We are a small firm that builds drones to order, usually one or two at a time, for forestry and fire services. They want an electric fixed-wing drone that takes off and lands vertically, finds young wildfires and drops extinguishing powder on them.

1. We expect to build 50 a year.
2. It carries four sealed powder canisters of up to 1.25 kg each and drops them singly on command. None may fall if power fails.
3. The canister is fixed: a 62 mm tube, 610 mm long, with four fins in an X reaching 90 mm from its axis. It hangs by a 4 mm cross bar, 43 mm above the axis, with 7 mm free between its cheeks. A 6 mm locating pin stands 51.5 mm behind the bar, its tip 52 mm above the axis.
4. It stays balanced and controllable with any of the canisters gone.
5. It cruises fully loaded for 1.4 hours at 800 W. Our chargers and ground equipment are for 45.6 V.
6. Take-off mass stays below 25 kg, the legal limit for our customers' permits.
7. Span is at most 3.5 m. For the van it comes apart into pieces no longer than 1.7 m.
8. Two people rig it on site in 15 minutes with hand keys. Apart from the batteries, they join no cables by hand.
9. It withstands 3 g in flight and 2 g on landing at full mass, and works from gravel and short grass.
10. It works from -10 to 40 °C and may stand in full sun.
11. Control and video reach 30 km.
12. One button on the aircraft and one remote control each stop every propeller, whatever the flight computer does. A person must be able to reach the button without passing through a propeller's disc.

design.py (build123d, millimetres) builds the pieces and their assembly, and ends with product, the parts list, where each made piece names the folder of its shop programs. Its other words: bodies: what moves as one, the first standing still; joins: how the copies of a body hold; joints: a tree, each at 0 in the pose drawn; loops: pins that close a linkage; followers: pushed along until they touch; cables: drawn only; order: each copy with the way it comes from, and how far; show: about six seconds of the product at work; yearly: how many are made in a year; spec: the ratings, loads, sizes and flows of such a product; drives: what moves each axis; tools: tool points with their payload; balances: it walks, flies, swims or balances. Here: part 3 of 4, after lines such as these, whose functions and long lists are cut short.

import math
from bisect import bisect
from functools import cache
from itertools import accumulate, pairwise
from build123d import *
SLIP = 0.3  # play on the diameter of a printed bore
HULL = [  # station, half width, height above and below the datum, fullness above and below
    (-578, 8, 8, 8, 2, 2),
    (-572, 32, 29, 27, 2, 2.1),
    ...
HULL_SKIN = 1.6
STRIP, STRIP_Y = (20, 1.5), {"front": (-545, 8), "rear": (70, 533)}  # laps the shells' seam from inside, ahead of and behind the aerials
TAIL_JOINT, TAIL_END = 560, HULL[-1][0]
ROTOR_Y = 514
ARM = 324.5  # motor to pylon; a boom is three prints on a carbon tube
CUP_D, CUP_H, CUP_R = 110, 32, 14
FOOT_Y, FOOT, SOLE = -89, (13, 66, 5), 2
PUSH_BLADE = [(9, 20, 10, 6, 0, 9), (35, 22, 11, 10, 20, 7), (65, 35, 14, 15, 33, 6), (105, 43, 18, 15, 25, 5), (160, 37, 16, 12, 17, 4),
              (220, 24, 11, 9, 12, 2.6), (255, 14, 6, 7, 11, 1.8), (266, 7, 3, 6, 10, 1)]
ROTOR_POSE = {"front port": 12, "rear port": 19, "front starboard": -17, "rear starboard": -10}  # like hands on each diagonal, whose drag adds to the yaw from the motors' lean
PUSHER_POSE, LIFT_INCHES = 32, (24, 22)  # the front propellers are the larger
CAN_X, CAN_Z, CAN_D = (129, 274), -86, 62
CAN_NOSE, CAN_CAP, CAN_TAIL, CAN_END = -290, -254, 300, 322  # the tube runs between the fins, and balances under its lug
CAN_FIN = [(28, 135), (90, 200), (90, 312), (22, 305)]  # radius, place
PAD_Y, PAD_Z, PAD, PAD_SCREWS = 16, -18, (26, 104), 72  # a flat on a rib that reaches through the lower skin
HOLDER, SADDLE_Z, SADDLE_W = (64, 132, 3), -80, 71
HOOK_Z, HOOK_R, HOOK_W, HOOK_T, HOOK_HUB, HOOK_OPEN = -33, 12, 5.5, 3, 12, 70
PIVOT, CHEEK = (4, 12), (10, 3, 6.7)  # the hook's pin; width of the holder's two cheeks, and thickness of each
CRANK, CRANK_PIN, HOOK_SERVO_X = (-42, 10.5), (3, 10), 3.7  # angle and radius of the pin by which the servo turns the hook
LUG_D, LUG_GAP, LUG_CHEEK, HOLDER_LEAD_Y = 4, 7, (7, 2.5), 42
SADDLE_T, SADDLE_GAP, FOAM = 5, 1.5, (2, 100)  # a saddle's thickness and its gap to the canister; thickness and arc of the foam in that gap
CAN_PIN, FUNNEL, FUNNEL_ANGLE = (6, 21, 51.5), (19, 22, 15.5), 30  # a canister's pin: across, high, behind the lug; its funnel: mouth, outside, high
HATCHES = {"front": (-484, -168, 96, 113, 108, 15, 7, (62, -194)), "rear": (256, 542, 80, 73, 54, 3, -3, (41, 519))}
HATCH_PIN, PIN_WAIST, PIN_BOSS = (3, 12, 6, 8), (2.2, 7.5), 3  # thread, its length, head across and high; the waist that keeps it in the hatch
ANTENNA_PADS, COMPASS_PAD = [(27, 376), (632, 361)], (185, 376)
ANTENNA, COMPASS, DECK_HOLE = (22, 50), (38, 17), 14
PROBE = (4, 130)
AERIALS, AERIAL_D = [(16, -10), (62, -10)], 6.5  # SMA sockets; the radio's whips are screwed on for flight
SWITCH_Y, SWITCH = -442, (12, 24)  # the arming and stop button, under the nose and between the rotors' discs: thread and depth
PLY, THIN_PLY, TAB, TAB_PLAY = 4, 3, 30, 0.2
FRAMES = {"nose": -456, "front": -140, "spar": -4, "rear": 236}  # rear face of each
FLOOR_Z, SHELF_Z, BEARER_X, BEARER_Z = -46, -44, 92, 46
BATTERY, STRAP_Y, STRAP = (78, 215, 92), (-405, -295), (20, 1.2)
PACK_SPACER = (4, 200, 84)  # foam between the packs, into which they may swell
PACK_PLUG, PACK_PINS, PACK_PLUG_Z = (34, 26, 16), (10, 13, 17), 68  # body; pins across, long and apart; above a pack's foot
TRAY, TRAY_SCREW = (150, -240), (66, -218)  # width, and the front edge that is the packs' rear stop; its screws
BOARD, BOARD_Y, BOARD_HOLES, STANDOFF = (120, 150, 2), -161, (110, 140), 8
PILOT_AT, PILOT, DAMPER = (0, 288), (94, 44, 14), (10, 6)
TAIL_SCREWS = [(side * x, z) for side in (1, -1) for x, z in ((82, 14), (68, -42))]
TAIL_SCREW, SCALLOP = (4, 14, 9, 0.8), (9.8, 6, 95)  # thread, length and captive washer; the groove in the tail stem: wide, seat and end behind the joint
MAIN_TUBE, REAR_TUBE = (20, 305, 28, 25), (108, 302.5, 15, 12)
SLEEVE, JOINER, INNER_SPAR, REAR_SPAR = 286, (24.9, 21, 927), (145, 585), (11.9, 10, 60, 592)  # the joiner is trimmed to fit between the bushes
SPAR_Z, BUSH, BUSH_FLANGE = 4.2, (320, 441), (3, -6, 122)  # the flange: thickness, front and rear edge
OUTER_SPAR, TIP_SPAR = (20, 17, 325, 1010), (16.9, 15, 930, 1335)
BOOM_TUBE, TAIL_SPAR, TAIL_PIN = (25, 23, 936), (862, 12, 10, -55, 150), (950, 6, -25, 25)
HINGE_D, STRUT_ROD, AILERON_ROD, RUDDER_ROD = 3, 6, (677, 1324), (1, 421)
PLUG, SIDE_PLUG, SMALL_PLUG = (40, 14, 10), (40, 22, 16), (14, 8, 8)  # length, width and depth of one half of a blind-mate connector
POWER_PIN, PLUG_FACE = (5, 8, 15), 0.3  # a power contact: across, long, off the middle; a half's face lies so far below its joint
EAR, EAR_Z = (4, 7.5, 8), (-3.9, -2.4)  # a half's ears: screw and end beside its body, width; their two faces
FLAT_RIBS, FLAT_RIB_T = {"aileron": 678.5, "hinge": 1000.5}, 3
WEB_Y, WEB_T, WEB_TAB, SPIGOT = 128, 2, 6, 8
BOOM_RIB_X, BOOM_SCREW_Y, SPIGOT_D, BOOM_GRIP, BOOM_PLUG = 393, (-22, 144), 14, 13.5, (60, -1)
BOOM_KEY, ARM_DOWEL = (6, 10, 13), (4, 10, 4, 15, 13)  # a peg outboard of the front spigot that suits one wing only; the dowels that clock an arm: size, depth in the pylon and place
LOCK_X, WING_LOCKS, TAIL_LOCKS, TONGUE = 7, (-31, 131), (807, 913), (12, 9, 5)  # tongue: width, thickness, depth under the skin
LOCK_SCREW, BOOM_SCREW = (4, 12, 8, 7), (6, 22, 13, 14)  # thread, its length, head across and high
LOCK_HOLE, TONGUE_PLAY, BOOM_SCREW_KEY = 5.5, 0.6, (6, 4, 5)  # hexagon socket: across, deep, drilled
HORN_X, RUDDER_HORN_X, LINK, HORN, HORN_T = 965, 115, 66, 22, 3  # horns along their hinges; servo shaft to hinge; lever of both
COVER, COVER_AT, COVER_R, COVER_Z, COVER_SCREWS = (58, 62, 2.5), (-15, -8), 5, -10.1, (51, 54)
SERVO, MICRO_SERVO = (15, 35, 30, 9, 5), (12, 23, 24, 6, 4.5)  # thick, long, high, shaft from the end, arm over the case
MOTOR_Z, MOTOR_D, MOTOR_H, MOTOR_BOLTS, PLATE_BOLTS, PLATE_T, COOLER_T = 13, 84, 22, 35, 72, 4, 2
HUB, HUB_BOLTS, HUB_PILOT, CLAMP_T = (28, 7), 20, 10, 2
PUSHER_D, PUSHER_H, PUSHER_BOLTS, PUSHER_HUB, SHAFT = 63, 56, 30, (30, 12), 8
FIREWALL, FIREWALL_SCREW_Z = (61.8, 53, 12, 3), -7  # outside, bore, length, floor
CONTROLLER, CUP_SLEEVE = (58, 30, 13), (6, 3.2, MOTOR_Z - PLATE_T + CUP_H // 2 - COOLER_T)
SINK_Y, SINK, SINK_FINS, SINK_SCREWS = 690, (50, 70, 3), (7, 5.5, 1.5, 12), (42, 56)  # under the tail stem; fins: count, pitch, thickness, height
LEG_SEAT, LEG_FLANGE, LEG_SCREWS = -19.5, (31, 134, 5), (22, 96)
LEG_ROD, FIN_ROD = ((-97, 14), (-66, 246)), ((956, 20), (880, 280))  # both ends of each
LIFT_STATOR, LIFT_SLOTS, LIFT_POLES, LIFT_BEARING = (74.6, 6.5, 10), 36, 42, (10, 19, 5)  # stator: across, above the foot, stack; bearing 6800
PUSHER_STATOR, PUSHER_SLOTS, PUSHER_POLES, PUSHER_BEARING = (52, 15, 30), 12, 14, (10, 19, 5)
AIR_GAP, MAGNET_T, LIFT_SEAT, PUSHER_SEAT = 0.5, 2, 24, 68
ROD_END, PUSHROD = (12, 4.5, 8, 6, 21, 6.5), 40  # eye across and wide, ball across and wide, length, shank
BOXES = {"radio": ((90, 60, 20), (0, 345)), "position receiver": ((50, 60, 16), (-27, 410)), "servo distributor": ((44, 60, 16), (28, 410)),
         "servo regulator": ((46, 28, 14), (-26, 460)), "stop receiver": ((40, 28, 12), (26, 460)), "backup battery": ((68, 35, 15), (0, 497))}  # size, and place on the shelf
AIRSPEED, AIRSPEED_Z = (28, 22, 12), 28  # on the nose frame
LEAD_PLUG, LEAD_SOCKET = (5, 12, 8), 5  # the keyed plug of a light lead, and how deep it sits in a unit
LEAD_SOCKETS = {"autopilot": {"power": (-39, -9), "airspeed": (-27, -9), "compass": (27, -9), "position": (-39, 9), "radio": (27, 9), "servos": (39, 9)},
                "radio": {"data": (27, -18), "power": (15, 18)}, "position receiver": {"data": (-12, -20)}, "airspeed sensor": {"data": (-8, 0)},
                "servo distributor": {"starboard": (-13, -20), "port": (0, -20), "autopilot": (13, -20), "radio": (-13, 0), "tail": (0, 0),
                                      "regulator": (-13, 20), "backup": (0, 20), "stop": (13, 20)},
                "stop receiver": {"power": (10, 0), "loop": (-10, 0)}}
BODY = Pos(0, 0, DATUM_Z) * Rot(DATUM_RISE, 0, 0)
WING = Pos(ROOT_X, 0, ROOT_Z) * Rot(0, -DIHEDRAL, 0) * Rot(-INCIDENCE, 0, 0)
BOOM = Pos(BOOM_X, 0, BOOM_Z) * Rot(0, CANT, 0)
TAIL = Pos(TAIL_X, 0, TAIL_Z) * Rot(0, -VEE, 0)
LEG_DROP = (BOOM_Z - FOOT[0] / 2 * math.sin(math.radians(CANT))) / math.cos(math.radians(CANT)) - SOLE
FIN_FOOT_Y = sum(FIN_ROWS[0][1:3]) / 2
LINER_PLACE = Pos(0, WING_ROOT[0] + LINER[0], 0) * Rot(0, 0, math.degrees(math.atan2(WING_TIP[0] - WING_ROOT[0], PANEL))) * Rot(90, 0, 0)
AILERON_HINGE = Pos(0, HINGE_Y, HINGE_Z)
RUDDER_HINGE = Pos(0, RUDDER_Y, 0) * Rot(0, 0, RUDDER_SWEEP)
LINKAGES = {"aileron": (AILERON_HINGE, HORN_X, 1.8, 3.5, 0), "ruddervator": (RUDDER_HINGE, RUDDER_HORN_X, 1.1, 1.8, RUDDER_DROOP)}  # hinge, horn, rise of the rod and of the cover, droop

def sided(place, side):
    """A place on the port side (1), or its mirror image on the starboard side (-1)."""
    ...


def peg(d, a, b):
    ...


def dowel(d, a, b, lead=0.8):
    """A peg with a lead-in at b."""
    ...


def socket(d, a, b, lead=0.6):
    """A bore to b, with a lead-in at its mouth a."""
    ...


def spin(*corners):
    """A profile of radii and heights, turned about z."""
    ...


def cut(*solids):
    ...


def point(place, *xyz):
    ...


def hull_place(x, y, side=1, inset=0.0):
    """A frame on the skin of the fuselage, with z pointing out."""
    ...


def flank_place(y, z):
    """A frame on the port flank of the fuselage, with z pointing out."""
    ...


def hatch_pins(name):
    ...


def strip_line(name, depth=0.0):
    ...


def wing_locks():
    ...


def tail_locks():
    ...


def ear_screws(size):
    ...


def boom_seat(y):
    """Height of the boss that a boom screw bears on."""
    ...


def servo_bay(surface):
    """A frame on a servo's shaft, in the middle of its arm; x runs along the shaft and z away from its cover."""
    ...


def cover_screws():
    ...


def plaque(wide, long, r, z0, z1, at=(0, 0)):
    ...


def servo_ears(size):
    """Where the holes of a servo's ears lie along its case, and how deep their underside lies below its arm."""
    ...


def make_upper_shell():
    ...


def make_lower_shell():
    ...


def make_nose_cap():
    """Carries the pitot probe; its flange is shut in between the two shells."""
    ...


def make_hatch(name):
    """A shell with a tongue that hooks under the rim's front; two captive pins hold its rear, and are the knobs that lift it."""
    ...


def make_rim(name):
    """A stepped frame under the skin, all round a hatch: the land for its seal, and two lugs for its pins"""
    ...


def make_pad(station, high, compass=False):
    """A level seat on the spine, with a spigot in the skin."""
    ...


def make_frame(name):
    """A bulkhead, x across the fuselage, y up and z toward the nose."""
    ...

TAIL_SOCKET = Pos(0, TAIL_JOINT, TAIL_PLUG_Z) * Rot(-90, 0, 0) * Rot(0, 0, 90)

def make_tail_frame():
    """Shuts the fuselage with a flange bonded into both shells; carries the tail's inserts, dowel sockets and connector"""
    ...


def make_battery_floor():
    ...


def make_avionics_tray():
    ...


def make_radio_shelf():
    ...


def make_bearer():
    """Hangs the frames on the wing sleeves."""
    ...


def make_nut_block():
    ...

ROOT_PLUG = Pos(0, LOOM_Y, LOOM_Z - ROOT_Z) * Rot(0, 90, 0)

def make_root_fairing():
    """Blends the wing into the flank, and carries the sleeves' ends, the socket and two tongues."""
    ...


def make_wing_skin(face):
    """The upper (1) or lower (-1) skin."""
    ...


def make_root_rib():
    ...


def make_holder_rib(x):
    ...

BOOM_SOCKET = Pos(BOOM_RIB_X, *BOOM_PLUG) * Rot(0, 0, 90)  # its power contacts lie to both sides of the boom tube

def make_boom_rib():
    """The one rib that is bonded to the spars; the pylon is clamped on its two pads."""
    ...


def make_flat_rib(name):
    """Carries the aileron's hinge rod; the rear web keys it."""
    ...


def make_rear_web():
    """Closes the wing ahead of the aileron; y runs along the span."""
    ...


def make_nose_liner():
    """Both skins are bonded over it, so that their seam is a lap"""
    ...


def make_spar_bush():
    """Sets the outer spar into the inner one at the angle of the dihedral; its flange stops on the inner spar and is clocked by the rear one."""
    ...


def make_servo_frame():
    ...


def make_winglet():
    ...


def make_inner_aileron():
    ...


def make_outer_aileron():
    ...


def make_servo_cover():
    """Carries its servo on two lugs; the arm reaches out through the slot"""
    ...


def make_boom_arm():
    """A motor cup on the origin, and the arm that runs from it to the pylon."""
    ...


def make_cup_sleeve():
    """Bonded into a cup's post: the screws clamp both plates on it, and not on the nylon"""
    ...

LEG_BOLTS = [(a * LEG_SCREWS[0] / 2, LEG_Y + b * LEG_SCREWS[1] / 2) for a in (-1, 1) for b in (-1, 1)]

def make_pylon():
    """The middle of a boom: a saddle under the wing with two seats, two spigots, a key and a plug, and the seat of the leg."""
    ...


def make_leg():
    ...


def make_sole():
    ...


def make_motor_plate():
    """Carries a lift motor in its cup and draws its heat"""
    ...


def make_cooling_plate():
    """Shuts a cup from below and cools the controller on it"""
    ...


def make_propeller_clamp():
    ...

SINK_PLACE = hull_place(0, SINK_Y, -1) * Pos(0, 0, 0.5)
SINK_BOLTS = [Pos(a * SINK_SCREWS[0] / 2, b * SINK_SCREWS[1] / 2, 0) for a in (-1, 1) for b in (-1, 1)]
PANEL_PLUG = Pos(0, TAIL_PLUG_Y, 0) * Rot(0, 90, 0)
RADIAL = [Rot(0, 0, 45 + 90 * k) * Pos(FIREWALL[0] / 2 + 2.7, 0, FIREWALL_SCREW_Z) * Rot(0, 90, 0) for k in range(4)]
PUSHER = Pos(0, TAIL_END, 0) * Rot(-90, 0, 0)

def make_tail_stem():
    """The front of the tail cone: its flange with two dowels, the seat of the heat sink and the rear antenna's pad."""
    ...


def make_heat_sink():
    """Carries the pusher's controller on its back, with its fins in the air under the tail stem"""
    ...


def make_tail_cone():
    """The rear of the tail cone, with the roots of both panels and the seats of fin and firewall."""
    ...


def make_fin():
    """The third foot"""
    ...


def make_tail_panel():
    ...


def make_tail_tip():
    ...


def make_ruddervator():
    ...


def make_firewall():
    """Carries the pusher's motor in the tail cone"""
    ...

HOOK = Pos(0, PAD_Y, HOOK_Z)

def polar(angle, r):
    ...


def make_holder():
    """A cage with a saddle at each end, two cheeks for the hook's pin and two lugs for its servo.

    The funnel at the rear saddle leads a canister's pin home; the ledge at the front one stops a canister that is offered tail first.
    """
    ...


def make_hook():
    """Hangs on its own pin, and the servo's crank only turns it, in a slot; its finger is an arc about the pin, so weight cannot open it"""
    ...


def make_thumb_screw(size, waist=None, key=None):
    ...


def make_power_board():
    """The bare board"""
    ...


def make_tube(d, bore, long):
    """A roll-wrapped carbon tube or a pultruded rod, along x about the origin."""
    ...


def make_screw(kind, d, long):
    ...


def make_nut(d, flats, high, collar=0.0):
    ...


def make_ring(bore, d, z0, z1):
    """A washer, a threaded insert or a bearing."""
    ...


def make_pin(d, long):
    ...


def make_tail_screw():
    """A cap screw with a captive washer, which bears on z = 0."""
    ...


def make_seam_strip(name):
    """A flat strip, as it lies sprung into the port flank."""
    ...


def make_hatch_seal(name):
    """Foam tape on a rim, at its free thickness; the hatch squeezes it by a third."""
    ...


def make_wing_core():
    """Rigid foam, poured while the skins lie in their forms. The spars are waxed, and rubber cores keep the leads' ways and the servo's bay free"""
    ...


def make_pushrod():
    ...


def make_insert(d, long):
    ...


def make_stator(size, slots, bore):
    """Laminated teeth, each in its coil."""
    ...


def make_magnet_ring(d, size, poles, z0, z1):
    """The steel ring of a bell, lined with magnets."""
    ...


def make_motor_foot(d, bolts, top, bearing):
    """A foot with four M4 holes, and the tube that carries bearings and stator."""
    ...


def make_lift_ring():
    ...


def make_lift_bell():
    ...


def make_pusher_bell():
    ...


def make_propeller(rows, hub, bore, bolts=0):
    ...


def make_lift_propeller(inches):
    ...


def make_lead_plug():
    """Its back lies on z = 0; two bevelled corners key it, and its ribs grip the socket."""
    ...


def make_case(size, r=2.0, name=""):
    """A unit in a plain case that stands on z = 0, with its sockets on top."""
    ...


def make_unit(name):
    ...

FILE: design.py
def make_battery():
    """A pack with its socket in the rear face."""
    d, deep, pitch = PACK_PINS
    with BuildPart() as pack:
        add(make_case(BATTERY, 3))
        cut(*[peg(d, (x, BATTERY[1] / 2, PACK_PLUG_Z), (x, BATTERY[1] / 2 - deep - 1, PACK_PLUG_Z)) for x in (-pitch / 2, pitch / 2)])
    return pack.part


def make_pack_spacer():
    with BuildPart() as spacer:
        Box(*PACK_SPACER)
    return spacer.part


def make_pack_plug():
    """Its face lies on y = 0, and its pins point to -y."""
    (wide, long, high), (d, deep, pitch) = PACK_PLUG, PACK_PINS
    with BuildPart() as plug:
        with BuildSketch(Plane.XZ):
            RectangleRounded(wide, high, 4)
        extrude(amount=-long)
        add([dowel(d, (x, 0, 0), (x, -deep, 0)) for x in (-pitch / 2, pitch / 2)])
    return plug.part


def make_saddle_foam():
    """A strip about the canister's axis, at its free thickness; the canister squeezes it by a quarter."""
    (thick, arc), r = FOAM, CAN_D / 2 + SADDLE_GAP
    with BuildPart() as foam:
        with BuildSketch(Plane.YZ.rotated((0, -arc / 2, 0))):
            with Locations((0, r - thick / 2)):
                Rectangle(SADDLE_T, thick)
        revolve(axis=Axis.Y, revolution_arc=arc)
    return foam.part


def make_autopilot():
    """A carrier board with the cube of sensors on it."""
    with BuildPart() as pilot:
        add(make_case(PILOT, name="autopilot"))
        with Locations((0, 0, PILOT[2])):
            add(make_case((38, 38, 16), 3))
    return pilot.part


def make_arming_switch():
    """A panel button; its bezel bears on z = 0."""
    r, deep = SWITCH[0] / 2, SWITCH[1]
    with BuildPart() as switch:
        add(spin((0, -deep), (r - 1, -deep), (r - 1, -10), (r, -10), (r, 0), (r + 2, 0), (r + 2, 0.8), (r + 1, 1.8), (r - 1.5, 1.8), (r - 1.5, 2.6), (0, 2.6)))
    return switch.part


def make_strap(wide, high, floor):
    """A loop round what is so wide and high, and under its floor."""
    with BuildPart() as strap:
        with BuildSketch(Plane.XZ):
            with Locations((0, (high - floor) / 2)):
                RectangleRounded(wide + 2 * STRAP[1], high + floor + 2 * STRAP[1], STRAP[1])
                Rectangle(wide, high + floor, mode=Mode.SUBTRACT)
        extrude(amount=STRAP[0] / 2, both=True)
    return strap.part


@cache
def make_connector(size, pins):
    """One half of a large blind-mate connector, its joint on z = 0. The pointed power pins centre the floating socket before the signals meet."""
    (long, wide, deep), (power, reach, aside) = size, POWER_PIN
    contacts = [*[(0, y, power, reach, 1.2) for y in (-aside, aside)], (0, 0, 3, reach / 2, 0.4),
                *[(x, side * y, 1, reach / 2, 0.25) for x in (-2.5, 2.5) for side in (-1, 1) for y in (4, 6.5, 9)]]
    with BuildPart() as half:
        add([plaque(wide, long, 1, -deep, -PLUG_FACE), plaque(wide + 2 * EAR[1], EAR[2], 1, *EAR_Z)])
        cut(*[screw * peg(2.4, (0, 0, 1), (0, 0, -3)) for screw in ear_screws(size)])
        if pins:
            add([dowel(d, (x, y, -1), (x, y, out), lead) for x, y, d, out, lead in contacts])
        else:
            cut(*[socket(d + 0.16, (x, y, -PLUG_FACE), (x, y, -out - 0.8), lead / 2) for x, y, d, out, lead in contacts])
    return half.part


@cache
def make_panel_connector(pins):
    """One half of a tail panel's connector, its face on z = 0."""
    long, wide, deep = SMALL_PLUG
    with BuildPart() as half:
        with BuildSketch():
            RectangleRounded(wide, long, 1)
        extrude(amount=-deep)
        with BuildSketch():
            with GridLocations(0, 3.5, 1, 3):
                Circle(0.7 + 0.08 * (not pins))
        extrude(amount=5) if pins else extrude(amount=-5.5, mode=Mode.SUBTRACT)
    return half.part


def make_servo_case(size):
    """The output's axis is z, and its arm lies about z = 0."""
    thick, long, high, shaft, arm = size
    ears, deep = servo_ears(size)
    with BuildPart() as case:
        with BuildSketch(Plane.XY.offset(-arm)):
            with Locations((0, shaft - long / 2)):
                RectangleRounded(thick, long, 1)
        extrude(amount=-high)
        with BuildSketch(Plane.XY.offset(-deep)):
            with Locations((0, shaft - long / 2)):
                RectangleRounded(thick - 3, long + 13, 1)
            with Locations(*[(0, y) for y in ears]):
                Circle(1.2, mode=Mode.SUBTRACT)
        extrude(amount=2.5)
        cut(peg(5.05, (0, 0, 0), (0, 0, -arm - 7)))
    return case.part


def make_servo_arm():
    with BuildPart() as arm:
        with BuildSketch():
            Circle(4.5)
            with Locations((0, HORN / 2)):
                SlotCenterToCenter(HORN, 7, rotation=90)
            with Locations((0, HORN)):
                Circle(1.55, mode=Mode.SUBTRACT)
        extrude(amount=HORN_T / 2, both=True)
        add(peg(5, (0, 0, 0), (0, 0, -SERVO[4] - 7)))
    return arm.part


def make_servo_disc():
    """A hook servo's hub, with the crank that carries the pin."""
    with BuildPart() as disc:
        with BuildSketch(Plane.XY.offset(-HOOK_T / 2)):
            Circle(4.5)
            with Locations(Rot(0, 0, -90 - CRANK[0])):
                with Locations((CRANK[1] / 2, 0)):
                    SlotCenterToCenter(CRANK[1], 6.5)
                with Locations((CRANK[1], 0)):
                    Circle(CRANK_PIN[0] / 2 + 0.02, mode=Mode.SUBTRACT)
        extrude(amount=-2.5)
        add(peg(5, (0, 0, -2), (0, 0, -MICRO_SERVO[4] - 7)))
    return disc.part


def make_rod_eye():
    """The ball's bore runs along x, and the shank along y."""
    eye, wide, ball, _, long, shank = ROD_END
    with BuildPart() as body:
        Cylinder(eye / 2, wide, rotation=(0, 90, 0))
        add(peg(shank, (0, 5, 0), (0, long, 0)))
        with BuildSketch(Plane.XZ.offset(-long)):
            RegularPolygon(3.5, 6, major_radius=False)
        extrude(amount=3)
        Sphere(ball / 2 + 0.03, mode=Mode.SUBTRACT)
        cut(peg(3, (0, long - 10, 0), (0, long, 0)))
    return body.part


def make_rod_ball():
    with BuildPart() as ball:
        Sphere(ROD_END[2] / 2)
        Box(ROD_END[3], 10, 10, mode=Mode.INTERSECT)
        cut(peg(3, (-4, 0, 0), (4, 0, 0)))
    return ball.part


def make_canister_nose():
    r = CAN_D / 2 + 1
    with BuildPart() as nose:
        with BuildSketch():
            with Locations((0, CAN_NOSE + r)):
                Circle(r)
                Rectangle(r, r, align=Align.MIN)
            with Locations((0, CAN_CAP)):
                Rectangle(r, CAN_CAP - CAN_NOSE + 1, align=(Align.MIN, Align.MAX), mode=Mode.INTERSECT)
        revolve(axis=Axis.Y)
    return nose.part


def canister_tube(y0, y1):
    with BuildPart() as tube:
        with BuildSketch():
            Polygon((0, CAN_CAP), (CAN_D / 2, CAN_CAP), (CAN_D / 2, CAN_FIN[1][1]), (CAN_D / 2 - 5, CAN_END), (0, CAN_END), align=None)
            with Locations((0, y0)):
                Rectangle(CAN_D, y1 - y0, align=Align.MIN, mode=Mode.INTERSECT)
        revolve(axis=Axis.Y)
    return tube.part


def make_canister_body():
    """A sealed tube of extinguishing powder, with the lug that it hangs by and the pin that sets its place and its roll."""
    bar, (wide, thick), (d, high, aft) = HOOK_Z - HOOK_R + LUG_D / 2 - CAN_Z, LUG_CHEEK, CAN_PIN
    nose = (d / 2 - 0.5) / math.tan(math.radians(FUNNEL_ANGLE))
    with BuildPart() as body:
        add(canister_tube(CAN_CAP, CAN_TAIL))
        for side in (1, -1):
            with BuildSketch(Plane.YZ.offset(side * LUG_GAP / 2)):
                with Locations((PAD_Y, (bar + CAN_D / 2) / 2)):
                    SlotCenterToCenter(bar - CAN_D / 2, wide, rotation=90)
            extrude(amount=side * thick)
        add(peg(LUG_D, (-LUG_GAP / 2, PAD_Y, bar), (LUG_GAP / 2, PAD_Y, bar)))
        add(Pos(0, PAD_Y + aft, CAN_D / 2) * spin((0, -1), (d / 2, -1), (d / 2, high - nose), (0.5, high), (0, high)))
    return body.part


def make_canister_tail():
    """The tube's end cap, with four fins that lie along the tube."""
    with BuildPart() as tail:
        add(canister_tube(CAN_TAIL, CAN_END))
        for angle in range(45, 360, 90):
            with BuildSketch(Plane.XY.rotated((0, angle, 0))) as fin:
                Polygon(*CAN_FIN, align=None)
                fillet(fin.vertices().group_by(Axis(Vector(), Vector(1, 0, 0)))[-1], 8)
            extrude(amount=1, both=True)
        cut(canister_tube(CAN_CAP, CAN_TAIL))
    return tail.part


def make_antenna():
    d, high = ANTENNA
    with BuildPart() as antenna:
        add(spin((0, -9), (3, -9), (3, 0), (d / 2 + 1, 0), (d / 2 + 1, 13), (d / 2, 15), (d / 2 - 0.5, high - 2), (d / 2 - 2.5, high), (0, high)))
    return antenna.part


def make_probe():
    """Along z, from the collar that bears on the nose."""
    d, long = PROBE
    with BuildPart() as probe:
        add(spin((1, -24), (2, -24), (2, -18), (3, -18), (3, 0), (6, 0), (6, 2), (3.5, 5), (3, 40), (d / 2, 44), (d / 2, long - 3), (1.2, long), (1, long)))
    return probe.part


def make_aerial_socket():
    """An SMA bulkhead socket; its flange bears on z = 0."""
    with BuildPart() as aerial:
        add(make_nut(4, 9, 2))
        add(spin((0, -9), (3.175, -9), (3.175, 8), (2.2, 8), (2.2, 5), (0, 5)))
    return aerial.part


# ---------------------------------------------------------------- places, port before starboard and front before rear

SIDES, HANDS = (1, -1), ("Port", "Starboard")
ALONG_X, AGAINST_X, AFT, AHEAD, OVER = Rot(0, 90, 0), Rot(0, -90, 0), Rot(-90, 0, 0), Rot(90, 0, 0), Rot(0, 180, 0)


def both(*places):
    return [sided(place, side) for side in SIDES for place in places]


def around(places, circle, z, start=45):
    """Four holes on a circle, at each of the places."""
    return [place * Rot(0, 0, start + 90 * k) * Pos(circle / 2, 0, z) for place in places for k in range(4)]


def middle(ends, y=0.0, z=0.0):
    return Pos((ends[0] + ends[1]) / 2, y, z)


def length(ends):
    return round(ends[1] - ends[0])

def strut_place(ends):
    """The middle of a leg's or the fin's rod, with x along it."""
    (y0, z0), (y1, z1) = ends
    return Pos(0, (y0 + y1) / 2, (z0 + z1) / 2) * Rot(math.degrees(math.atan2(z1 - z0, y1 - y0)), 0, 0) * Rot(0, 0, 90)


def strut_length(ends):
    return math.floor(math.dist(*ends)) - 1


def linkage(surface):
    """Frames of a control surface, of its servo's arm, and of the ball at each end of its pushrod."""
    hinge, x, rod, _, droop = LINKAGES[surface]
    base = WING if surface == "aileron" else TAIL
    arm = base * hinge * Pos(x, 0, 0) * Rot(rod, 0, 0) * Pos(0, -LINK, 0) * Rot(-droop - rod, 0, 0)
    ball = arm * Pos((HORN_T + ROD_END[3]) / 2, 0, -HORN) * Rot(rod + droop, 0, 0)
    return base * hinge * Rot(-droop, 0, 0), arm, ball, ball * Pos(0, LINK, 0) * Rot(180, 0, 0)


def frame_place(name):
    return BODY * Pos(0, FRAMES[name], 0) * AHEAD


WINGS, BOOMS, TAILS = both(WING), both(BOOM), both(TAIL)
FLOOR, SHELF = BODY * Pos(0, 0, FLOOR_Z), BODY * Pos(0, 0, SHELF_Z)
DECK = FLOOR * Pos(0, 0, THIN_PLY)
POWER_BOARD = DECK * Pos(0, BOARD_Y, STANDOFF)
POSTS = [DECK * Pos(a * BOARD_HOLES[0] / 2, BOARD_Y + b * BOARD_HOLES[1] / 2, 0) for a in SIDES for b in SIDES]
AUTOPILOT = SHELF * Pos(*PILOT_AT, DAMPER[1])
UNITS = {name: SHELF * Pos(*at, 0) for name, (_, at) in BOXES.items()}
SENSOR = frame_place("nose") * Pos(0, AIRSPEED_Z, PLY)
UNIT_TOPS = {"autopilot": AUTOPILOT * Pos(0, 0, PILOT[2]), "airspeed sensor": SENSOR * Pos(0, 0, AIRSPEED[2]), **{name: UNITS[name] * Pos(0, 0, BOXES[name][0][2]) for name in BOXES}}
LEAD_PLUGS = {(name, use): UNIT_TOPS[name] * Pos(*at, LEAD_PLUG[2] - LEAD_SOCKET) for name, sockets in LEAD_SOCKETS.items() for use, at in sockets.items()}
PACKS = both(FLOOR * Pos((BATTERY[0] + PACK_SPACER[0]) / 2, FRAMES["nose"] + BATTERY[1] / 2, 0))
PACK_PLUGS = [pack * Pos(0, BATTERY[1] / 2, PACK_PLUG_Z) for pack in PACKS]
NUT_BLOCKS = both(FLOOR * Pos(*TRAY_SCREW, -PLY))
PINS = [BODY * pin for name in HATCHES for pin in hatch_pins(name)]
ANTENNAS = [Pos(0, *at) for at in ANTENNA_PADS]
NOSE = BODY * Pos(0, HULL[0][0] - 2, 0) * AHEAD
AERIAL_PLACES = both(*[BODY * flank_place(*at) for at in AERIALS])
ARMING = BODY * hull_place(0, SWITCH_Y, -1)
TAIL_BOLTS = [BODY * Pos(x, TAIL_JOINT, z) * AFT for x, z in TAIL_SCREWS]
LOCKS = [*both(*[WING * lock for lock in wing_locks()]), *both(*[TAIL * lock for lock in tail_locks()])]
BOOM_BOLTS = both(*[WING * Pos(BOOM_RIB_X, y, boom_seat(y)) for y in BOOM_SCREW_Y])
LEGS = both(BOOM * Pos(0, 0, -LEG_DROP))
LEG_PLACES = [boom * Pos(x, y, LEG_SEAT) * OVER for boom in BOOMS for x, y in LEG_BOLTS]
CUPS = both(*[BOOM * Rot(0, 0, turn) * Pos(0, -ROTOR_Y, 0) for turn in (0, 180)])
MOTORS = [cup * Pos(0, 0, MOTOR_Z) for cup in CUPS]
BELLS = [motor * Rot(0, 0, angle) for motor, angle in zip(MOTORS, ROTOR_POSE.values())]
TAIL_MOTOR = BODY * PUSHER
TAIL_HUB = TAIL_MOTOR * Pos(0, 0, PUSHER_SEAT + PUSHER_HUB[1])
HEAT_SINK = BODY * SINK_PLACE
TAIL_CONTROLLER = HEAT_SINK * OVER * Rot(0, 0, 90)
BAYS = [*both(WING * servo_bay("aileron")), *both(TAIL * servo_bay("ruddervator"))]
SERVOS = [*both(WING * servo_bay("aileron") * ALONG_X), *both(TAIL * servo_bay("ruddervator") * ALONG_X)]
FLAPS, ARMS, BALLS = ([place for surface in LINKAGES for place in both(*linkage(surface)[part])] for part in (slice(1), slice(1, 2), slice(2, 4)))
OUTWARD = [side for _ in LINKAGES for side in SIDES]
STATIONS = both(*[WING * Pos(x, 0, 0) for x in CAN_X])
MICRO_SERVOS = [station * HOOK * Pos(HOOK_SERVO_X, 0, 0) * AGAINST_X * Rot(0, 0, 180) for station in STATIONS]
HOLDER_BOLTS = [station * Pos(0, PAD_Y + end * PAD_SCREWS / 2, PAD_Z) * OVER for station in STATIONS for end in (-1, 1)]
SOCKETS, BOOM_SOCKETS = [*both(WING * ROOT_PLUG), BODY * TAIL_SOCKET], both(WING * BOOM_SOCKET * OVER)  # wing roots and tail joint; booms
JOINT_PLUGS = [place * OVER for place in [*SOCKETS, *BOOM_SOCKETS]]
HALVES = {"Joint socket": (PLUG, SOCKETS), "Boom socket": (SIDE_PLUG, BOOM_SOCKETS), "Joint plug": (PLUG, JOINT_PLUGS)}
EAR_PLACES = {(name, k): [place * screw for screw in ear_screws(size)] for name, (size, places) in HALVES.items() for k, place in enumerate(places)}
PANEL_SOCKETS = both(TAIL * PANEL_PLUG)


def ear_places(servos, size, behind=False):
    """Frames on the screws in a servo's ears, which go in from the side of its arm or from behind."""
    ears, deep = servo_ears(size)
    return [servo * (Pos(0, y, -deep) * OVER if behind else Pos(0, y, 2.5 - deep)) for servo in servos for y in ears]


def ball_places(x):
    """Frames on the bolt of each ball, so far outboard of its middle, that face away from it."""
    return [ball * Pos(OUTWARD[k // 2] * x, 0, 0) * Rot(0, math.copysign(90, OUTWARD[k // 2] * x), 0) for k, ball in enumerate(BALLS)]


if __name__ == "__main__":
    bearer, nut_block, rear_web, arm, leg, sole = make_bearer(), make_nut_block(), make_rear_web(), make_boom_arm(), make_leg(), make_sole()
    ribs, strips = {name: make_flat_rib(name) for name in FLAT_RIBS}, {name: make_seam_strip(name) for name in STRIP_Y}
    covers = {side: make_servo_cover(side) for side in SIDES}
    motor_plate, cooling_plate, clamp, holder, hook = make_motor_plate(), make_cooling_plate(), make_propeller_clamp(), make_holder(), make_hook()
    lock_screw, boom_screw, hatch_pin = make_thumb_screw(LOCK_SCREW), make_thumb_screw(BOOM_SCREW, key=BOOM_SCREW_KEY), make_thumb_screw(HATCH_PIN, PIN_WAIST)
    cup_sleeve, tail_screw, lead_plug = make_cup_sleeve(), make_tail_screw(), make_lead_plug()
    pivot_pin, crank_pin, arm_dowel = make_pin(*PIVOT), make_pin(*CRANK_PIN), make_pin(*ARM_DOWEL[:2])
    lift_foot, lift_stator = make_motor_foot(MOTOR_D - 4, MOTOR_BOLTS, 17, LIFT_BEARING), make_stator(LIFT_STATOR, LIFT_SLOTS, 24)
    lift_ring, lift_bell, bearing = make_lift_ring(), make_lift_bell(), make_ring(LIFT_BEARING[0] + 0.04, LIFT_BEARING[1], 0, LIFT_BEARING[2])
    servo, servo_arm, micro_servo, servo_disc = make_servo_case(SERVO), make_servo_arm(), make_servo_case(MICRO_SERVO), make_servo_disc()
    rod_eye, rod_ball, pushrod, tapping_screw = make_rod_eye(), make_rod_ball(), make_pushrod(), make_screw("TAPPING", 2.2, 9.5)
    can_nose, can_body, can_tail = make_canister_nose(), make_canister_body(), make_canister_tail()
    battery, strap, antenna, aerial_socket = make_battery(), make_strap(2 * BATTERY[0] + PACK_SPACER[0], BATTERY[2], PLY), make_antenna(), make_aerial_socket()
    controller, damper, pack_plug, foam = make_case(CONTROLLER), make_ring(4, DAMPER[0], -DAMPER[1], 0), make_pack_plug(), make_saddle_foam()

    assembly = Compound(children=[
        BODY * make_lower_shell(),  # Lower shell-1
        BODY * make_upper_shell(),  # Upper shell-1
        *[BODY * turn * strips["front"] for turn in (Pos(), OVER)],  # Front seam strip
        *[BODY * turn * strips["rear"] for turn in (Pos(), OVER)],  # Rear seam strip
        BODY * make_nose_cap(),  # Nose cap-1
        BODY * make_hatch("front"),  # Front hatch-1
        BODY * make_hatch("rear"),  # Rear hatch-1
        BODY * make_rim("front"),  # Front hatch rim-1
        BODY * make_rim("rear"),  # Rear hatch rim-1
        BODY * make_hatch_seal("front"),  # Front hatch seal-1
        BODY * make_hatch_seal("rear"),  # Rear hatch seal-1
        *[pin * hatch_pin for pin in PINS],  # Hatch pin
        *[pin * Pos(0, 0, -PIN_WAIST[1]) * make_insert(3, 6) for pin in PINS],  # Hatch insert
        *[pin * make_insert(3, PIN_BOSS) for pin in PINS],  # Keeper insert
        ANTENNAS[0] * make_pad(*ANTENNA_PADS[0]),  # Antenna pad-1
        Pos(0, *COMPASS_PAD) * make_pad(*COMPASS_PAD, True),  # Compass pad-1
        frame_place("nose") * make_frame("nose"),  # Nose frame-1
        frame_place("front") * make_frame("front"),  # Front frame-1
        frame_place("spar") * make_frame("spar"),  # Spar frame-1
        frame_place("rear") * make_frame("rear"),  # Rear frame-1
        BODY * make_tail_frame(),  # Tail frame-1
        FLOOR * make_battery_floor(),  # Battery floor-1
        FLOOR * make_avionics_tray(),  # Avionics tray-1
        SHELF * make_radio_shelf(),  # Radio shelf-1
        *[place * bearer for place in both(BODY * Pos(BEARER_X, 0, 0))],  # Bearer
        *[place * Pos(0, 0, -8) * nut_block for place in NUT_BLOCKS],  # Nut block
        *[place * make_insert(3, 6) for place in NUT_BLOCKS],  # Tray insert
        *[place * Pos(0, 0, PLY + THIN_PLY) * make_screw("ISO7380", 3, 12) for place in NUT_BLOCKS],  # Tray screw
        Pos(0, *MAIN_TUBE[:2]) * make_tube(*MAIN_TUBE[2:], SLEEVE),  # Main sleeve-1
        Pos(0, *REAR_TUBE[:2]) * make_tube(*REAR_TUBE[2:], SLEEVE),  # Rear sleeve-1
        Pos(0, *MAIN_TUBE[:2]) * make_tube(*JOINER),  # Wing joiner-1
        WINGS[0] * make_root_fairing(1),  # Port root fairing-1
        WINGS[1] * make_root_fairing(-1),  # Starboard root fairing-1

        POWER_BOARD * make_power_board(),  # Power board-1
        *[post * make_nut(3, 5.5, STANDOFF) for post in POSTS],  # Standoff
        *[post * at * make_screw("ISO7380", 3, 6) for at in (Pos(0, 0, -THIN_PLY) * OVER, Pos(0, 0, STANDOFF + BOARD[2])) for post in POSTS],  # Board screw
        *[AUTOPILOT * Pos(a * 38, b * 14, 0) * damper for a in SIDES for b in SIDES],  # Autopilot damper
        AUTOPILOT * make_autopilot(),  # Autopilot-1
        SENSOR * make_case(AIRSPEED, name="airspeed sensor"),  # Airspeed sensor-1
        UNITS["radio"] * make_unit("radio"),  # Radio-1
        UNITS["position receiver"] * make_unit("position receiver"),  # Position receiver-1
        UNITS["servo distributor"] * make_unit("servo distributor"),  # Servo distributor-1
        UNITS["servo regulator"] * make_unit("servo regulator"),  # Servo regulator-1
        UNITS["stop receiver"] * make_unit("stop receiver"),  # Stop receiver-1
        UNITS["backup battery"] * make_unit("backup battery"),  # Backup battery-1
        UNITS["backup battery"] * make_strap(*BOXES["backup battery"][0][::2], THIN_PLY),  # Backup strap-1
        *[place * lead_plug for place in LEAD_PLUGS.values()],  # Lead plug
        ARMING * make_arming_switch(),  # Arming switch-1
        ARMING * Pos(0, 0, -HULL_SKIN - 0.15) * OVER * make_nut(SWITCH[0], 15, 2.5),  # Switch nut-1
        *[pack * battery for pack in PACKS],  # Battery
        *[place * pack_plug for place in PACK_PLUGS],  # Pack plug
        FLOOR * Pos(0, FRAMES["nose"] + BATTERY[1] / 2, BATTERY[2] / 2) * make_pack_spacer(),  # Pack spacer-1
        *[FLOOR * Pos(0, y, 0) * strap for y in STRAP_Y],  # Battery strap
        *[place * antenna for place in ANTENNAS],  # Antenna
        *[place * make_insert(6, 10) for place in ANTENNAS],  # Antenna insert
        Pos(0, *COMPASS_PAD) * make_case((COMPASS[0], *COMPASS), 8),  # Compass-1
        NOSE * make_probe(),  # Pitot probe-1
        *[place * aerial_socket for place in AERIAL_PLACES],  # Aerial socket
        *[place * Pos(0, 0, -HULL_SKIN - 0.1) * OVER * make_nut(6.35, 8, 2) for place in AERIAL_PLACES],  # Aerial nut
        *[place * make_connector(PLUG, False) for place in SOCKETS],  # Joint socket
        *[place * make_connector(SIDE_PLUG, False) for place in BOOM_SOCKETS],  # Boom socket
        *[place * make_connector(PLUG, True) for place in JOINT_PLUGS],  # Joint plug
        *[place * make_screw("TAPPING", 2.2, 6.5) for places in EAR_PLACES.values() for place in places],  # Connector screw
        *[place * make_panel_connector(False) for place in PANEL_SOCKETS],  # Panel socket
        *[place * OVER * make_panel_connector(True) for place in PANEL_SOCKETS],  # Panel plug
        *[place * lock_screw for place in LOCKS],  # Lock screw
        *[bolt * Pos(0, 0, SCALLOP[1]) * tail_screw for bolt in TAIL_BOLTS],  # Tail screw
        *[place * make_insert(4, 8) for place in [*[lock * Pos(0, 0, -TONGUE[2]) for lock in LOCKS], *TAIL_BOLTS]],  # Lock insert

        WINGS[0] * make_wing_skin(1, 1),  # Port upper skin-1
        WINGS[1] * make_wing_skin(-1, 1),  # Starboard upper skin-1
        WINGS[0] * make_wing_skin(1, -1),  # Port lower skin-1
        WINGS[1] * make_wing_skin(-1, -1),  # Starboard lower skin-1
        both(WING * LINER_PLACE)[0] * make_nose_liner(1),  # Port nose liner-1
        both(WING * LINER_PLACE)[1] * make_nose_liner(-1),  # Starboard nose liner-1
        WINGS[0] * make_wing_core(1),  # Port wing core-1
        WINGS[1] * make_wing_core(-1),  # Starboard wing core-1
        WINGS[0] * make_root_rib(1),  # Port root rib-1
        WINGS[1] * make_root_rib(-1),  # Starboard root rib-1
        WINGS[0] * make_holder_rib(1, CAN_X[0]),  # Port inner holder rib-1
        WINGS[1] * make_holder_rib(-1, CAN_X[0]),  # Starboard inner holder rib-1
        WINGS[0] * make_holder_rib(1, CAN_X[1]),  # Port outer holder rib-1
        WINGS[1] * make_holder_rib(-1, CAN_X[1]),  # Starboard outer holder rib-1
        WINGS[0] * make_boom_rib(1),  # Port boom rib-1
        WINGS[1] * make_boom_rib(-1),  # Starboard boom rib-1
        WINGS[0] * make_spar_bush(1),  # Port spar bush-1
        WINGS[1] * make_spar_bush(-1),  # Starboard spar bush-1
        WINGS[0] * make_servo_frame(1),  # Port servo frame-1
        WINGS[1] * make_servo_frame(-1),  # Starboard servo frame-1
        WINGS[0] * make_winglet(1),  # Port winglet-1
        WINGS[1] * make_winglet(-1),  # Starboard winglet-1
        *[place * ribs["aileron"] for place in both(WING * Pos(FLAT_RIBS["aileron"], 0, 0))],  # Aileron rib
        *[place * ribs["hinge"] for place in both(WING * Pos(FLAT_RIBS["hinge"], 0, 0))],  # Hinge rib
        *[place * rear_web for place in both(WING * Pos(0, WEB_Y, 0) * Rot(0, 0, -90))],  # Rear web
        *[place * make_tube(*MAIN_TUBE[2:], length(INNER_SPAR)) for place in both(middle(INNER_SPAR, *MAIN_TUBE[:2]))],  # Inner spar
        *[place * make_tube(*REAR_SPAR[:2], length(REAR_SPAR[2:])) for place in both(middle(REAR_SPAR[2:], *REAR_TUBE[:2]))],  # Rear spar
        *[place * make_tube(*OUTER_SPAR[:2], length(OUTER_SPAR[2:])) for place in both(WING * middle(OUTER_SPAR[2:], MAIN_TUBE[0], SPAR_Z))],  # Outer spar
        *[place * make_tube(*TIP_SPAR[:2], length(TIP_SPAR[2:])) for place in both(WING * middle(TIP_SPAR[2:], MAIN_TUBE[0], SPAR_Z))],  # Tip spar
        *[place * make_tube(HINGE_D, 0, length(AILERON_ROD)) for place in both(WING * AILERON_HINGE * middle(AILERON_ROD))],  # Aileron hinge rod
        FLAPS[0] * make_inner_aileron(1),  # Port inner aileron-1
        FLAPS[1] * make_inner_aileron(-1),  # Starboard inner aileron-1
        FLAPS[0] * make_outer_aileron(1),  # Port outer aileron-1
        FLAPS[1] * make_outer_aileron(-1),  # Starboard outer aileron-1

        BOOMS[0] * make_pylon(1),  # Port pylon-1
        BOOMS[1] * make_pylon(-1),  # Starboard pylon-1
        *[boom * Rot(0, 0, 90) * make_tube(*BOOM_TUBE) for boom in BOOMS],  # Boom tube
        *[cup * arm for cup in CUPS],  # Boom arm
        *[cup * Pos(side * ARM_DOWEL[3], ARM + ARM_DOWEL[2], ARM_DOWEL[4]) * AHEAD * arm_dowel for cup in CUPS for side in SIDES],  # Arm dowel
        *[bolt * boom_screw for bolt in BOOM_BOLTS],  # Boom screw
        *[bolt * Pos(0, 0, -BOOM_GRIP) * make_insert(6, 10) for bolt in BOOM_BOLTS],  # Boom insert
        *[place * leg for place in LEGS],  # Leg
        *[place * strut_place(LEG_ROD) * make_tube(STRUT_ROD, 0, strut_length(LEG_ROD)) for place in LEGS],  # Leg rod
        *[place * sole for place in [*[foot * Pos(0, FOOT_Y, -SOLE) for foot in LEGS], Pos(0, FIN_FOOT_Y, 0)]],  # Sole
        *[place * make_insert(4, 8) for place in LEG_PLACES],  # Leg insert
        *[place * Pos(0, 0, LEG_FLANGE[2]) * make_screw("ISO7380", 4, 12) for place in LEG_PLACES],  # Leg screw
        *[motor * Pos(0, 0, -PLATE_T) * motor_plate for motor in MOTORS],  # Motor plate
        *[cup * Pos(0, 0, -CUP_H / 2) * cooling_plate for cup in CUPS],  # Cooling plate
        *[place * cup_sleeve for place in around(CUPS, PLATE_BOLTS, COOLER_T - CUP_H / 2)],  # Cup sleeve
        *[place * OVER * make_screw("ISO7380", 3, 30) for place in around(CUPS, PLATE_BOLTS, -CUP_H / 2)],  # Cup screw
        *[place * controller for place in [*[cup * Pos(0, 0, COOLER_T - CUP_H / 2) for cup in CUPS], TAIL_CONTROLLER]],  # Motor controller
        *[place * OVER * make_screw("ISO4762", 4, 8) for place in [*around(MOTORS, MOTOR_BOLTS, -PLATE_T), *around([TAIL_MOTOR], PUSHER_BOLTS, -FIREWALL[3])]],  # Motor screw
        *[motor * lift_foot for motor in MOTORS],  # Lift motor foot
        *[motor * lift_stator for motor in MOTORS],  # Lift motor stator
        *[motor * Pos(0, 0, z) * bearing for motor in MOTORS for z in (1, 12)],  # Lift motor bearing
        *[bell * lift_ring for bell in BELLS],  # Lift motor magnet ring
        *[bell * lift_bell for bell in BELLS],  # Lift motor bell
        BELLS[0] * Pos(0, 0, LIFT_SEAT) * make_lift_propeller(-1, LIFT_INCHES[0]),  # Front port propeller-1
        BELLS[1] * Pos(0, 0, LIFT_SEAT) * make_lift_propeller(1, LIFT_INCHES[1]),  # Rear port propeller-1
        BELLS[2] * Pos(0, 0, LIFT_SEAT) * make_lift_propeller(1, LIFT_INCHES[0]),  # Front starboard propeller-1
        BELLS[3] * Pos(0, 0, LIFT_SEAT) * make_lift_propeller(-1, LIFT_INCHES[1]),  # Rear starboard propeller-1
        *[bell * Pos(0, 0, LIFT_SEAT + HUB[1]) * clamp for bell in BELLS],  # Propeller clamp
        *[place * make_screw("ISO4762", 3, 14) for place in around(BELLS, HUB_BOLTS, LIFT_SEAT + HUB[1] + CLAMP_T, 0)],  # Propeller screw

        BODY * make_tail_stem(),  # Tail stem-1
        BODY * make_tail_cone(),  # Tail cone-1
        HEAT_SINK * make_heat_sink(),  # Heat sink-1
        *[HEAT_SINK * bolt * make_insert(3, 6) for bolt in SINK_BOLTS],  # Sink insert
        *[HEAT_SINK * bolt * Pos(0, 0, SINK[2]) * make_screw("ISO7380", 3, 8) for bolt in SINK_BOLTS],  # Sink screw
        Pos(0, 0, 0) * make_fin(),  # Fin-1
        strut_place(FIN_ROD) * make_tube(STRUT_ROD, 0, strut_length(FIN_ROD)),  # Fin rod-1
        TAILS[0] * make_tail_panel(1),  # Port tail panel-1
        TAILS[1] * make_tail_panel(-1),  # Starboard tail panel-1
        TAILS[0] * make_tail_tip(1),  # Port tail tip-1
        TAILS[1] * make_tail_tip(-1),  # Starboard tail tip-1
        FLAPS[2] * make_ruddervator(1),  # Port ruddervator-1
        FLAPS[3] * make_ruddervator(-1),  # Starboard ruddervator-1
        *[place * make_tube(*TAIL_SPAR[1:3], length(TAIL_SPAR[3:])) for place in both(TAIL * middle(TAIL_SPAR[3:], TAIL_SPAR[0]))],  # Tail spar
        *[place * make_tube(TAIL_PIN[1], 0, length(TAIL_PIN[2:])) for place in both(TAIL * middle(TAIL_PIN[2:], TAIL_PIN[0]))],  # Tail pin
        *[place * make_tube(HINGE_D, 0, length(RUDDER_ROD)) for place in both(TAIL * RUDDER_HINGE * middle(RUDDER_ROD))],  # Ruddervator hinge rod
        TAIL_MOTOR * make_firewall(),  # Firewall-1
        *[TAIL_MOTOR * place * make_screw("ISO7380", 3, 8) for place in RADIAL],  # Firewall screw
        TAIL_MOTOR * make_motor_foot(PUSHER_D - 3, PUSHER_BOLTS, 48, PUSHER_BEARING),  # Pusher motor foot-1
        TAIL_MOTOR * make_stator(PUSHER_STATOR, PUSHER_SLOTS, 24),  # Pusher motor stator-1
        *[TAIL_MOTOR * Pos(0, 0, z) * bearing for z in (1, 43)],  # Pusher motor bearing
        TAIL_MOTOR * make_magnet_ring(PUSHER_D, PUSHER_STATOR, PUSHER_POLES, 5, 47),  # Pusher motor magnet ring-1
        TAIL_MOTOR * make_pusher_bell(),  # Pusher motor bell-1
        TAIL_HUB * Rot(180, 0, 0) * Rot(0, 0, 90 + PUSHER_POSE) * make_propeller(PUSH_BLADE, PUSHER_HUB, SHAFT + 0.05),  # Pusher propeller-1
        TAIL_HUB * make_ring(8.4, 16, 0, 1.6),  # Pusher washer-1
        TAIL_HUB * Pos(0, 0, 1.6) * make_nut(8, 13, 6.8, 2.4),  # Pusher nut-1

        *[bay * covers[1] for bay in BAYS[::2]],  # Port servo cover
        *[bay * covers[-1] for bay in BAYS[1::2]],  # Starboard servo cover
        *[bay * Pos(side * x, y, COVER_Z) * OVER * tapping_screw for bay, side in zip(BAYS, OUTWARD) for x, y in cover_screws()],  # Cover screw
        *[place * servo for place in SERVOS],  # Servo case
        *[place * Rot(0, 90 * side, 0) * Rot(0, 0, -90 * side) * servo_arm for place, side in zip(ARMS, OUTWARD)],  # Servo arm
        *[place * tapping_screw for place in [*ear_places(SERVOS, SERVO), *ear_places(MICRO_SERVOS, MICRO_SERVO, True)]],  # Servo screw
        *[ball * rod_eye for ball in BALLS],  # Rod end eye
        *[ball * rod_ball for ball in BALLS],  # Rod end ball
        *[ball * Pos(0, (LINK - PUSHROD) / 2, 0) * AHEAD * pushrod for ball in BALLS[::2]],  # Pushrod
        *[ball * Pos(0, ROD_END[4], 0) * AFT * make_nut(3, 5.5, 2.4) for ball in BALLS],  # Jam nut
        *[place * make_screw("ISO4762", 3, 14) for place in ball_places(ROD_END[3] / 2)],  # Link screw
        *[place * make_nut(3, 5.5, 2.4, 1.6) for place in ball_places(-ROD_END[3] / 2 - HORN_T)],  # Link nut

        *[station * holder for station in STATIONS],  # Holder
        *[station * Pos(0, PAD_Y + end * (HOLDER[1] - SADDLE_T) / 2, CAN_Z) * foam for station in STATIONS for end in (-1, 1)],  # Saddle foam
        *[place * make_insert(4, 8) for place in HOLDER_BOLTS],  # Holder insert
        *[place * Pos(0, 0, HOLDER[2]) * make_screw("ISO7380", 4, 10) for place in HOLDER_BOLTS],  # Holder screw
        *[place * micro_servo for place in MICRO_SERVOS],  # Hook servo case
        *[place * servo_disc for place in MICRO_SERVOS],  # Hook servo disc
        *[station * HOOK * hook for station in STATIONS],  # Hook
        *[station * HOOK * Pos(HOOK_T / 2 + SLIP + CHEEK[1], 0, 0) * AGAINST_X * pivot_pin for station in STATIONS],  # Hook pin
        *[station * HOOK * Pos(HOOK_SERVO_X + HOOK_T / 2 + 2.5, *polar(*CRANK)) * AGAINST_X * crank_pin for station in STATIONS],  # Crank pin
        *[station * Pos(0, 0, CAN_Z) * can_nose for station in STATIONS],  # Canister nose
        *[station * Pos(0, 0, CAN_Z) * can_body for station in STATIONS],  # Canister body
        *[station * Pos(0, 0, CAN_Z) * can_tail for station in STATIONS],  # Canister tail
    ])


# ---------------------------------------------------------------- pieces

ORANGE, BLACK = "#ff9418 paint", "black plastic"
LIFT_MOTOR = "brushless outrunner motor 7510, 190 KV, 36 slots, 42 poles, sensorless, 48 V 70 A"
PUSHER_MOTOR = "brushless outrunner motor 5230, 200 KV, 12 slots, 14 poles, sensorless, 48 V 70 A"
WING_SERVO = "digital wing servo 35 x 15 x 30, metal gears 300:1, magnetic encoder, 7.4 V, 2.5 N m"
HOOK_SERVO = "digital micro servo 23 x 12 x 24, metal gears, potentiometer, 7.4 V, 0.6 N m"
CANISTER, ROD_END_M3 = "dry powder extinguishing canister 62 x 610", "miniature ball link M3, steel"
CONTACTS = "2 x 120 A (200 A peak), 12 signals and 1 coaxial"


def made(material, finish, *names):
    return {name: {"folder": name.lower().replace(" ", "_"), "material": material, "finish": finish} for name in names}


def pairs(*names):
    return [f"{hand} {name}" for name in names for hand in HANDS]


def unit(name, material, finish, grams, *threads):
    return {"bought": name, "material": material, "finish": finish, "grams": grams, **({"threads": list(threads)} if threads else {})}


def carbon(d, bore, long):
    name = f"carbon fibre tube {d} x {bore} x {long}" if bore else f"carbon fibre rod {d} x {long}"
    return unit(name, "carbon fibre", BLACK, round(math.pi / 4 * (d * d - bore * bore) * long * 1.55e-3, 1))


def seam_strip(name):
    long = round(sum(math.dist(a, b) for a, b in pairwise(strip_line(name))))
    return {**unit(f"ASA strip {STRIP[0]} x {STRIP[1]} x {long}", "ASA", "white plastic", round(STRIP[0] * STRIP[1] * long * 1.07e-3, 1)), "flexible": True}


def thread(d, pitch, start, end, male=False):
    return {"male": male, "d": d, "pitch": pitch, "from": list(start), "to": list(end)}


def tapped(d, pitch, circle, z0, z1, start=45):
    return [thread(d, pitch, point(hole, 0, 0, z0), point(hole, 0, 0, z1)) for hole in around([Pos()], circle, 0, start)]


PIECES = {
    **made("ASA", ORANGE, "Lower shell", "Upper shell", *pairs("upper skin", "lower skin")),
    **made("ASA", "white plastic", *pairs("nose liner"), *[f"{name.title()} rib" for name in FLAT_RIBS], "Rear web"),
    **made("PA12", ORANGE, "Nose cap", "Front hatch", "Rear hatch", "Antenna pad", "Compass pad", "Boom arm", "Leg", "Tail stem", "Tail cone", "Fin",
           *pairs("root fairing", "winglet", "inner aileron", "outer aileron", "pylon", "tail panel", "tail tip", "ruddervator")),
    **made("PA12", "grey plastic", "Front hatch rim", "Rear hatch rim", "Tail frame", "Nut block",
           *pairs("root rib", "inner holder rib", "outer holder rib", "boom rib", "spar bush", "servo frame")),
    **made("PA12", "black paint", "Holder", *pairs("servo cover")),
    **made("plywood", "birch", *[f"{name.title()} frame" for name in FRAMES], "Battery floor", "Avionics tray", "Radio shelf", "Bearer"),
    **made("aluminium 6061-T6", "black anodised aluminium", "Motor plate", "Cooling plate", "Propeller clamp", "Firewall"),

    **made("aluminium 6063-T6", "black anodised aluminium", "Heat sink"),
    **made("aluminium 6061-T6", "aluminium", "Cup sleeve"),
    **made("stainless steel 303", "stainless steel", "Hatch pin", "Lock screw", "Boom screw"),
    **made("stainless steel 304", "stainless steel", "Hook"),
    **made("rubber", "black rubber", "Sole"),
    **made("FR4", "green plastic", "Power board"),
    "Main sleeve": carbon(*MAIN_TUBE[2:], SLEEVE), "Rear sleeve": carbon(*REAR_TUBE[2:], SLEEVE), "Wing joiner": carbon(*JOINER),
    "Inner spar": carbon(*MAIN_TUBE[2:], length(INNER_SPAR)), "Rear spar": carbon(*REAR_SPAR[:2], length(REAR_SPAR[2:])),
    "Outer spar": carbon(*OUTER_SPAR[:2], length(OUTER_SPAR[2:])), "Tip spar": carbon(*TIP_SPAR[:2], length(TIP_SPAR[2:])),
    "Aileron hinge rod": carbon(HINGE_D, 0, length(AILERON_ROD)), "Ruddervator hinge rod": carbon(HINGE_D, 0, length(RUDDER_ROD)),
    "Boom tube": carbon(*BOOM_TUBE), "Leg rod": carbon(STRUT_ROD, 0, strut_length(LEG_ROD)), "Fin rod": carbon(STRUT_ROD, 0, strut_length(FIN_ROD)),
    "Tail spar": carbon(*TAIL_SPAR[1:3], length(TAIL_SPAR[3:])), "Tail pin": carbon(TAIL_PIN[1], 0, length(TAIL_PIN[2:])),
    **{f"{name.title()} seam strip": seam_strip(name) for name in STRIP_Y},
    **{name: unit("two-part rigid polyurethane pouring foam, 32 kg/m3", "foam", "#e8dcae plastic", 195) for name in pairs("wing core")},
    **{f"{name.title()} hatch seal": unit("soft semi-closed-cell EPDM foam tape 4 x 3, self-adhesive, 5 kPa", "foam", "black rubber", 2) for name in HATCHES},
    "Lift motor foot": unit(LIFT_MOTOR, "aluminium 7075", "black anodised", 40, *tapped(4, 0.7, MOTOR_BOLTS, 0, 5)),
    "Lift motor stator": unit(LIFT_MOTOR, "copper on silicon steel", "copper", 165),
    "Lift motor bearing": unit(LIFT_MOTOR, "bearing steel", "steel", 5),
    "Lift motor magnet ring": unit(LIFT_MOTOR, "steel and neodymium", "black anodised", 68),
    "Lift motor bell": unit(LIFT_MOTOR, "aluminium 7075", "aluminium", 47, *tapped(3, 0.5, HUB_BOLTS, LIFT_SEAT, LIFT_SEAT - 6, 0)),
    "Pusher motor foot": unit(PUSHER_MOTOR, "aluminium 7075", "black anodised", 45, *tapped(4, 0.7, PUSHER_BOLTS, 0, 5)),
    "Pusher motor stator": unit(PUSHER_MOTOR, "copper on silicon steel", "copper", 270),
    "Pusher motor bearing": unit(PUSHER_MOTOR, "bearing steel", "steel", 5),
    "Pusher motor magnet ring": unit(PUSHER_MOTOR, "steel and neodymium", "black anodised", 150),
    "Pusher motor bell": unit(PUSHER_MOTOR, "aluminium and steel", "black anodised", 85, thread(SHAFT, 1.25, (0, 0, PUSHER_SEAT + 26), (0, 0, PUSHER_SEAT + 10), True)),
    "Front port propeller": unit("carbon propeller 24 x 7.2, clockwise", "carbon fibre", BLACK, 58),
    "Front starboard propeller": unit("carbon propeller 24 x 7.2, anticlockwise", "carbon fibre", BLACK, 58),
    "Rear port propeller": unit("carbon propeller 22 x 6.6, anticlockwise", "carbon fibre", BLACK, 48),
    "Rear starboard propeller": unit("carbon propeller 22 x 6.6, clockwise", "carbon fibre", BLACK, 48),
    "Pusher propeller": unit("carbon pusher propeller 21 x 12", "carbon fibre", BLACK, 70),
    "Motor controller": unit("brushless speed controller 12S 80 A, with opto-isolated input, phase current limit set to 70 A, active braking and thermal cut-out", "aluminium", "black anodised", 52),
    "Servo case": unit(WING_SERVO, "aluminium", "black anodised", 38), "Servo arm": unit(WING_SERVO, "aluminium", "aluminium", 3),
    "Hook servo case": unit(HOOK_SERVO, "aluminium", "aluminium", 19),
    "Hook servo disc": unit(HOOK_SERVO, "aluminium", "red anodised", 1.5),
    "Rod end eye": unit(ROD_END_M3, "zinc steel", "zinc steel", 4.5, thread(3, 0.5, (0, ROD_END[4], 0), (0, ROD_END[4] - 10, 0))),
    "Rod end ball": unit(ROD_END_M3, "bearing steel", "chrome", 1.5),
    "Canister nose": unit(CANISTER, "ABS", "#f0281e plastic", 90), "Canister body": unit(CANISTER, "HDPE", "white plastic", 930),
    "Canister tail": unit(CANISTER, "ABS", "#d9d9d6 plastic", 80),
    "Battery": unit("lithium polymer battery 6S 22.8 V 32 Ah, 15 C, with protection, thermistor and socket", "lithium polymer", "dark grey plastic", 3125),
    "Pack plug": unit("keyed anti-spark plug, 10 mm contacts, 180 A, 400 A peak", "PA6 and brass", BLACK, 30),
    "Pack spacer": unit("closed-cell EPDM foam sheet 200 x 84 x 4, self-adhesive", "foam", "black rubber", 8),
    "Saddle foam": unit("soft closed-cell EPDM foam tape 5 x 2, ASTM D1056 2A1, self-adhesive", "foam", "black rubber", 0.1),
    "Battery strap": {**unit("hook-and-loop strap 20 x 600", "webbing", "black fabric", 12), "flexible": True},
    "Backup strap": {**unit("hook-and-loop strap 20 x 220", "webbing", "black fabric", 4), "flexible": True},
    "Backup battery": unit("lithium iron phosphate battery 2S 6.6 V 1.1 Ah, 15 C, with protection, thermistor and lead", "lithium iron phosphate", "dark grey plastic", 70),
    "Servo distributor": unit("servo power distributor 7.4 V 20 A, two inputs on ideal diodes, 12 outputs fused at 3 A, 5 V 2 A outlet", "aluminium", "black anodised", 40),
    "Stop receiver": unit("remote stop receiver 868 MHz with latching relay contact, 7.4 V 0.3 W", "ABS", BLACK, 15),
    "Lead plug": unit("keyed locking plug for a light lead", "PA6", "white plastic", 0.5),
    "Autopilot": unit("autopilot with gyros, accelerometers, barometer and two supply inputs, 5 V 3 W", "aluminium", "black anodised", 75),
    "Autopilot damper": unit("silicone gel damper 10 x 6, self-adhesive", "silicone", "blue rubber", 0.5),
    "Airspeed sensor": unit("differential pressure sensor 5 V 0.1 W", "ABS", BLACK, 8),
    "Radio": unit("telemetry and video radio, 30 km, 7.4 V 8 W", "aluminium", "aluminium", 120),
    "Position receiver": unit("two-antenna RTK satellite receiver 5 V 1 W", "aluminium", "black anodised", 45),
    "Servo regulator": unit("step-down regulator 60 V to 7.4 V 15 A, fused", "aluminium", "red anodised", 40),
    "Arming switch": unit("latching arming and stop button M12, sealed, gold contacts, 24 V", "aluminium", "red anodised", 8, thread(SWITCH[0], 0.75, (0, 0, -10), (0, 0, 0), True)),
    "Switch nut": unit("panel nut M12 x 0.75", "brass", "nickel", 1.5, thread(SWITCH[0], 0.75, (0, 0, 0), (0, 0, 2.5))),
    "Antenna": unit("helical satellite antenna 22 x 50", "ABS", "#2b2b2e plastic", 16, thread(6, 1, (0, 0, -9), (0, 0, 0), True)),
    "Compass": unit("compass and satellite receiver 38 x 38, 5 V", "ABS", "white plastic", 24),
    "Pitot probe": unit("pitot-static probe 4 x 130", "aluminium", "aluminium", 8),
    "Aerial socket": unit("SMA bulkhead socket 1/4-36", "brass", "nickel", 4, thread(6.35, 0.706, (0, 0, -9), (0, 0, 0), True)),
    "Aerial nut": unit("SMA panel nut 1/4-36", "brass", "nickel", 0.5, thread(6.35, 0.706, (0, 0, 0), (0, 0, 2))),
    "Joint socket": unit(f"blind-mate socket on float bushes, {CONTACTS}", "PA6 and brass", BLACK, 15),
    "Boom socket": unit(f"blind-mate socket with side entry, on float bushes, {CONTACTS}", "PA6 and brass", BLACK, 19),
    "Joint plug": unit(f"blind-mate plug, {CONTACTS}", "PA6 and brass", BLACK, 15),
    "Panel socket": unit("blind-mate socket, 3 x 5 A", "PA6 and brass", BLACK, 1.5), "Panel plug": unit("blind-mate plug, 3 x 5 A", "PA6 and brass", BLACK, 1.5),
    "Tail screw": unit("socket cap screw M4 x 14 with captive washer, ISO 10644, thread lock patch", "stainless steel A2", "stainless steel", 2.6,
                       thread(TAIL_SCREW[0], 0.7, (0, 0, TAIL_SCREW[3] - TAIL_SCREW[1]), (0, 0, 0), True)),
    "Standoff": unit("brass spacer M3 x 8, tapped through", "brass", "brass", 1.4, thread(3, 0.5, (0, 0, 0), (0, 0, STANDOFF))),
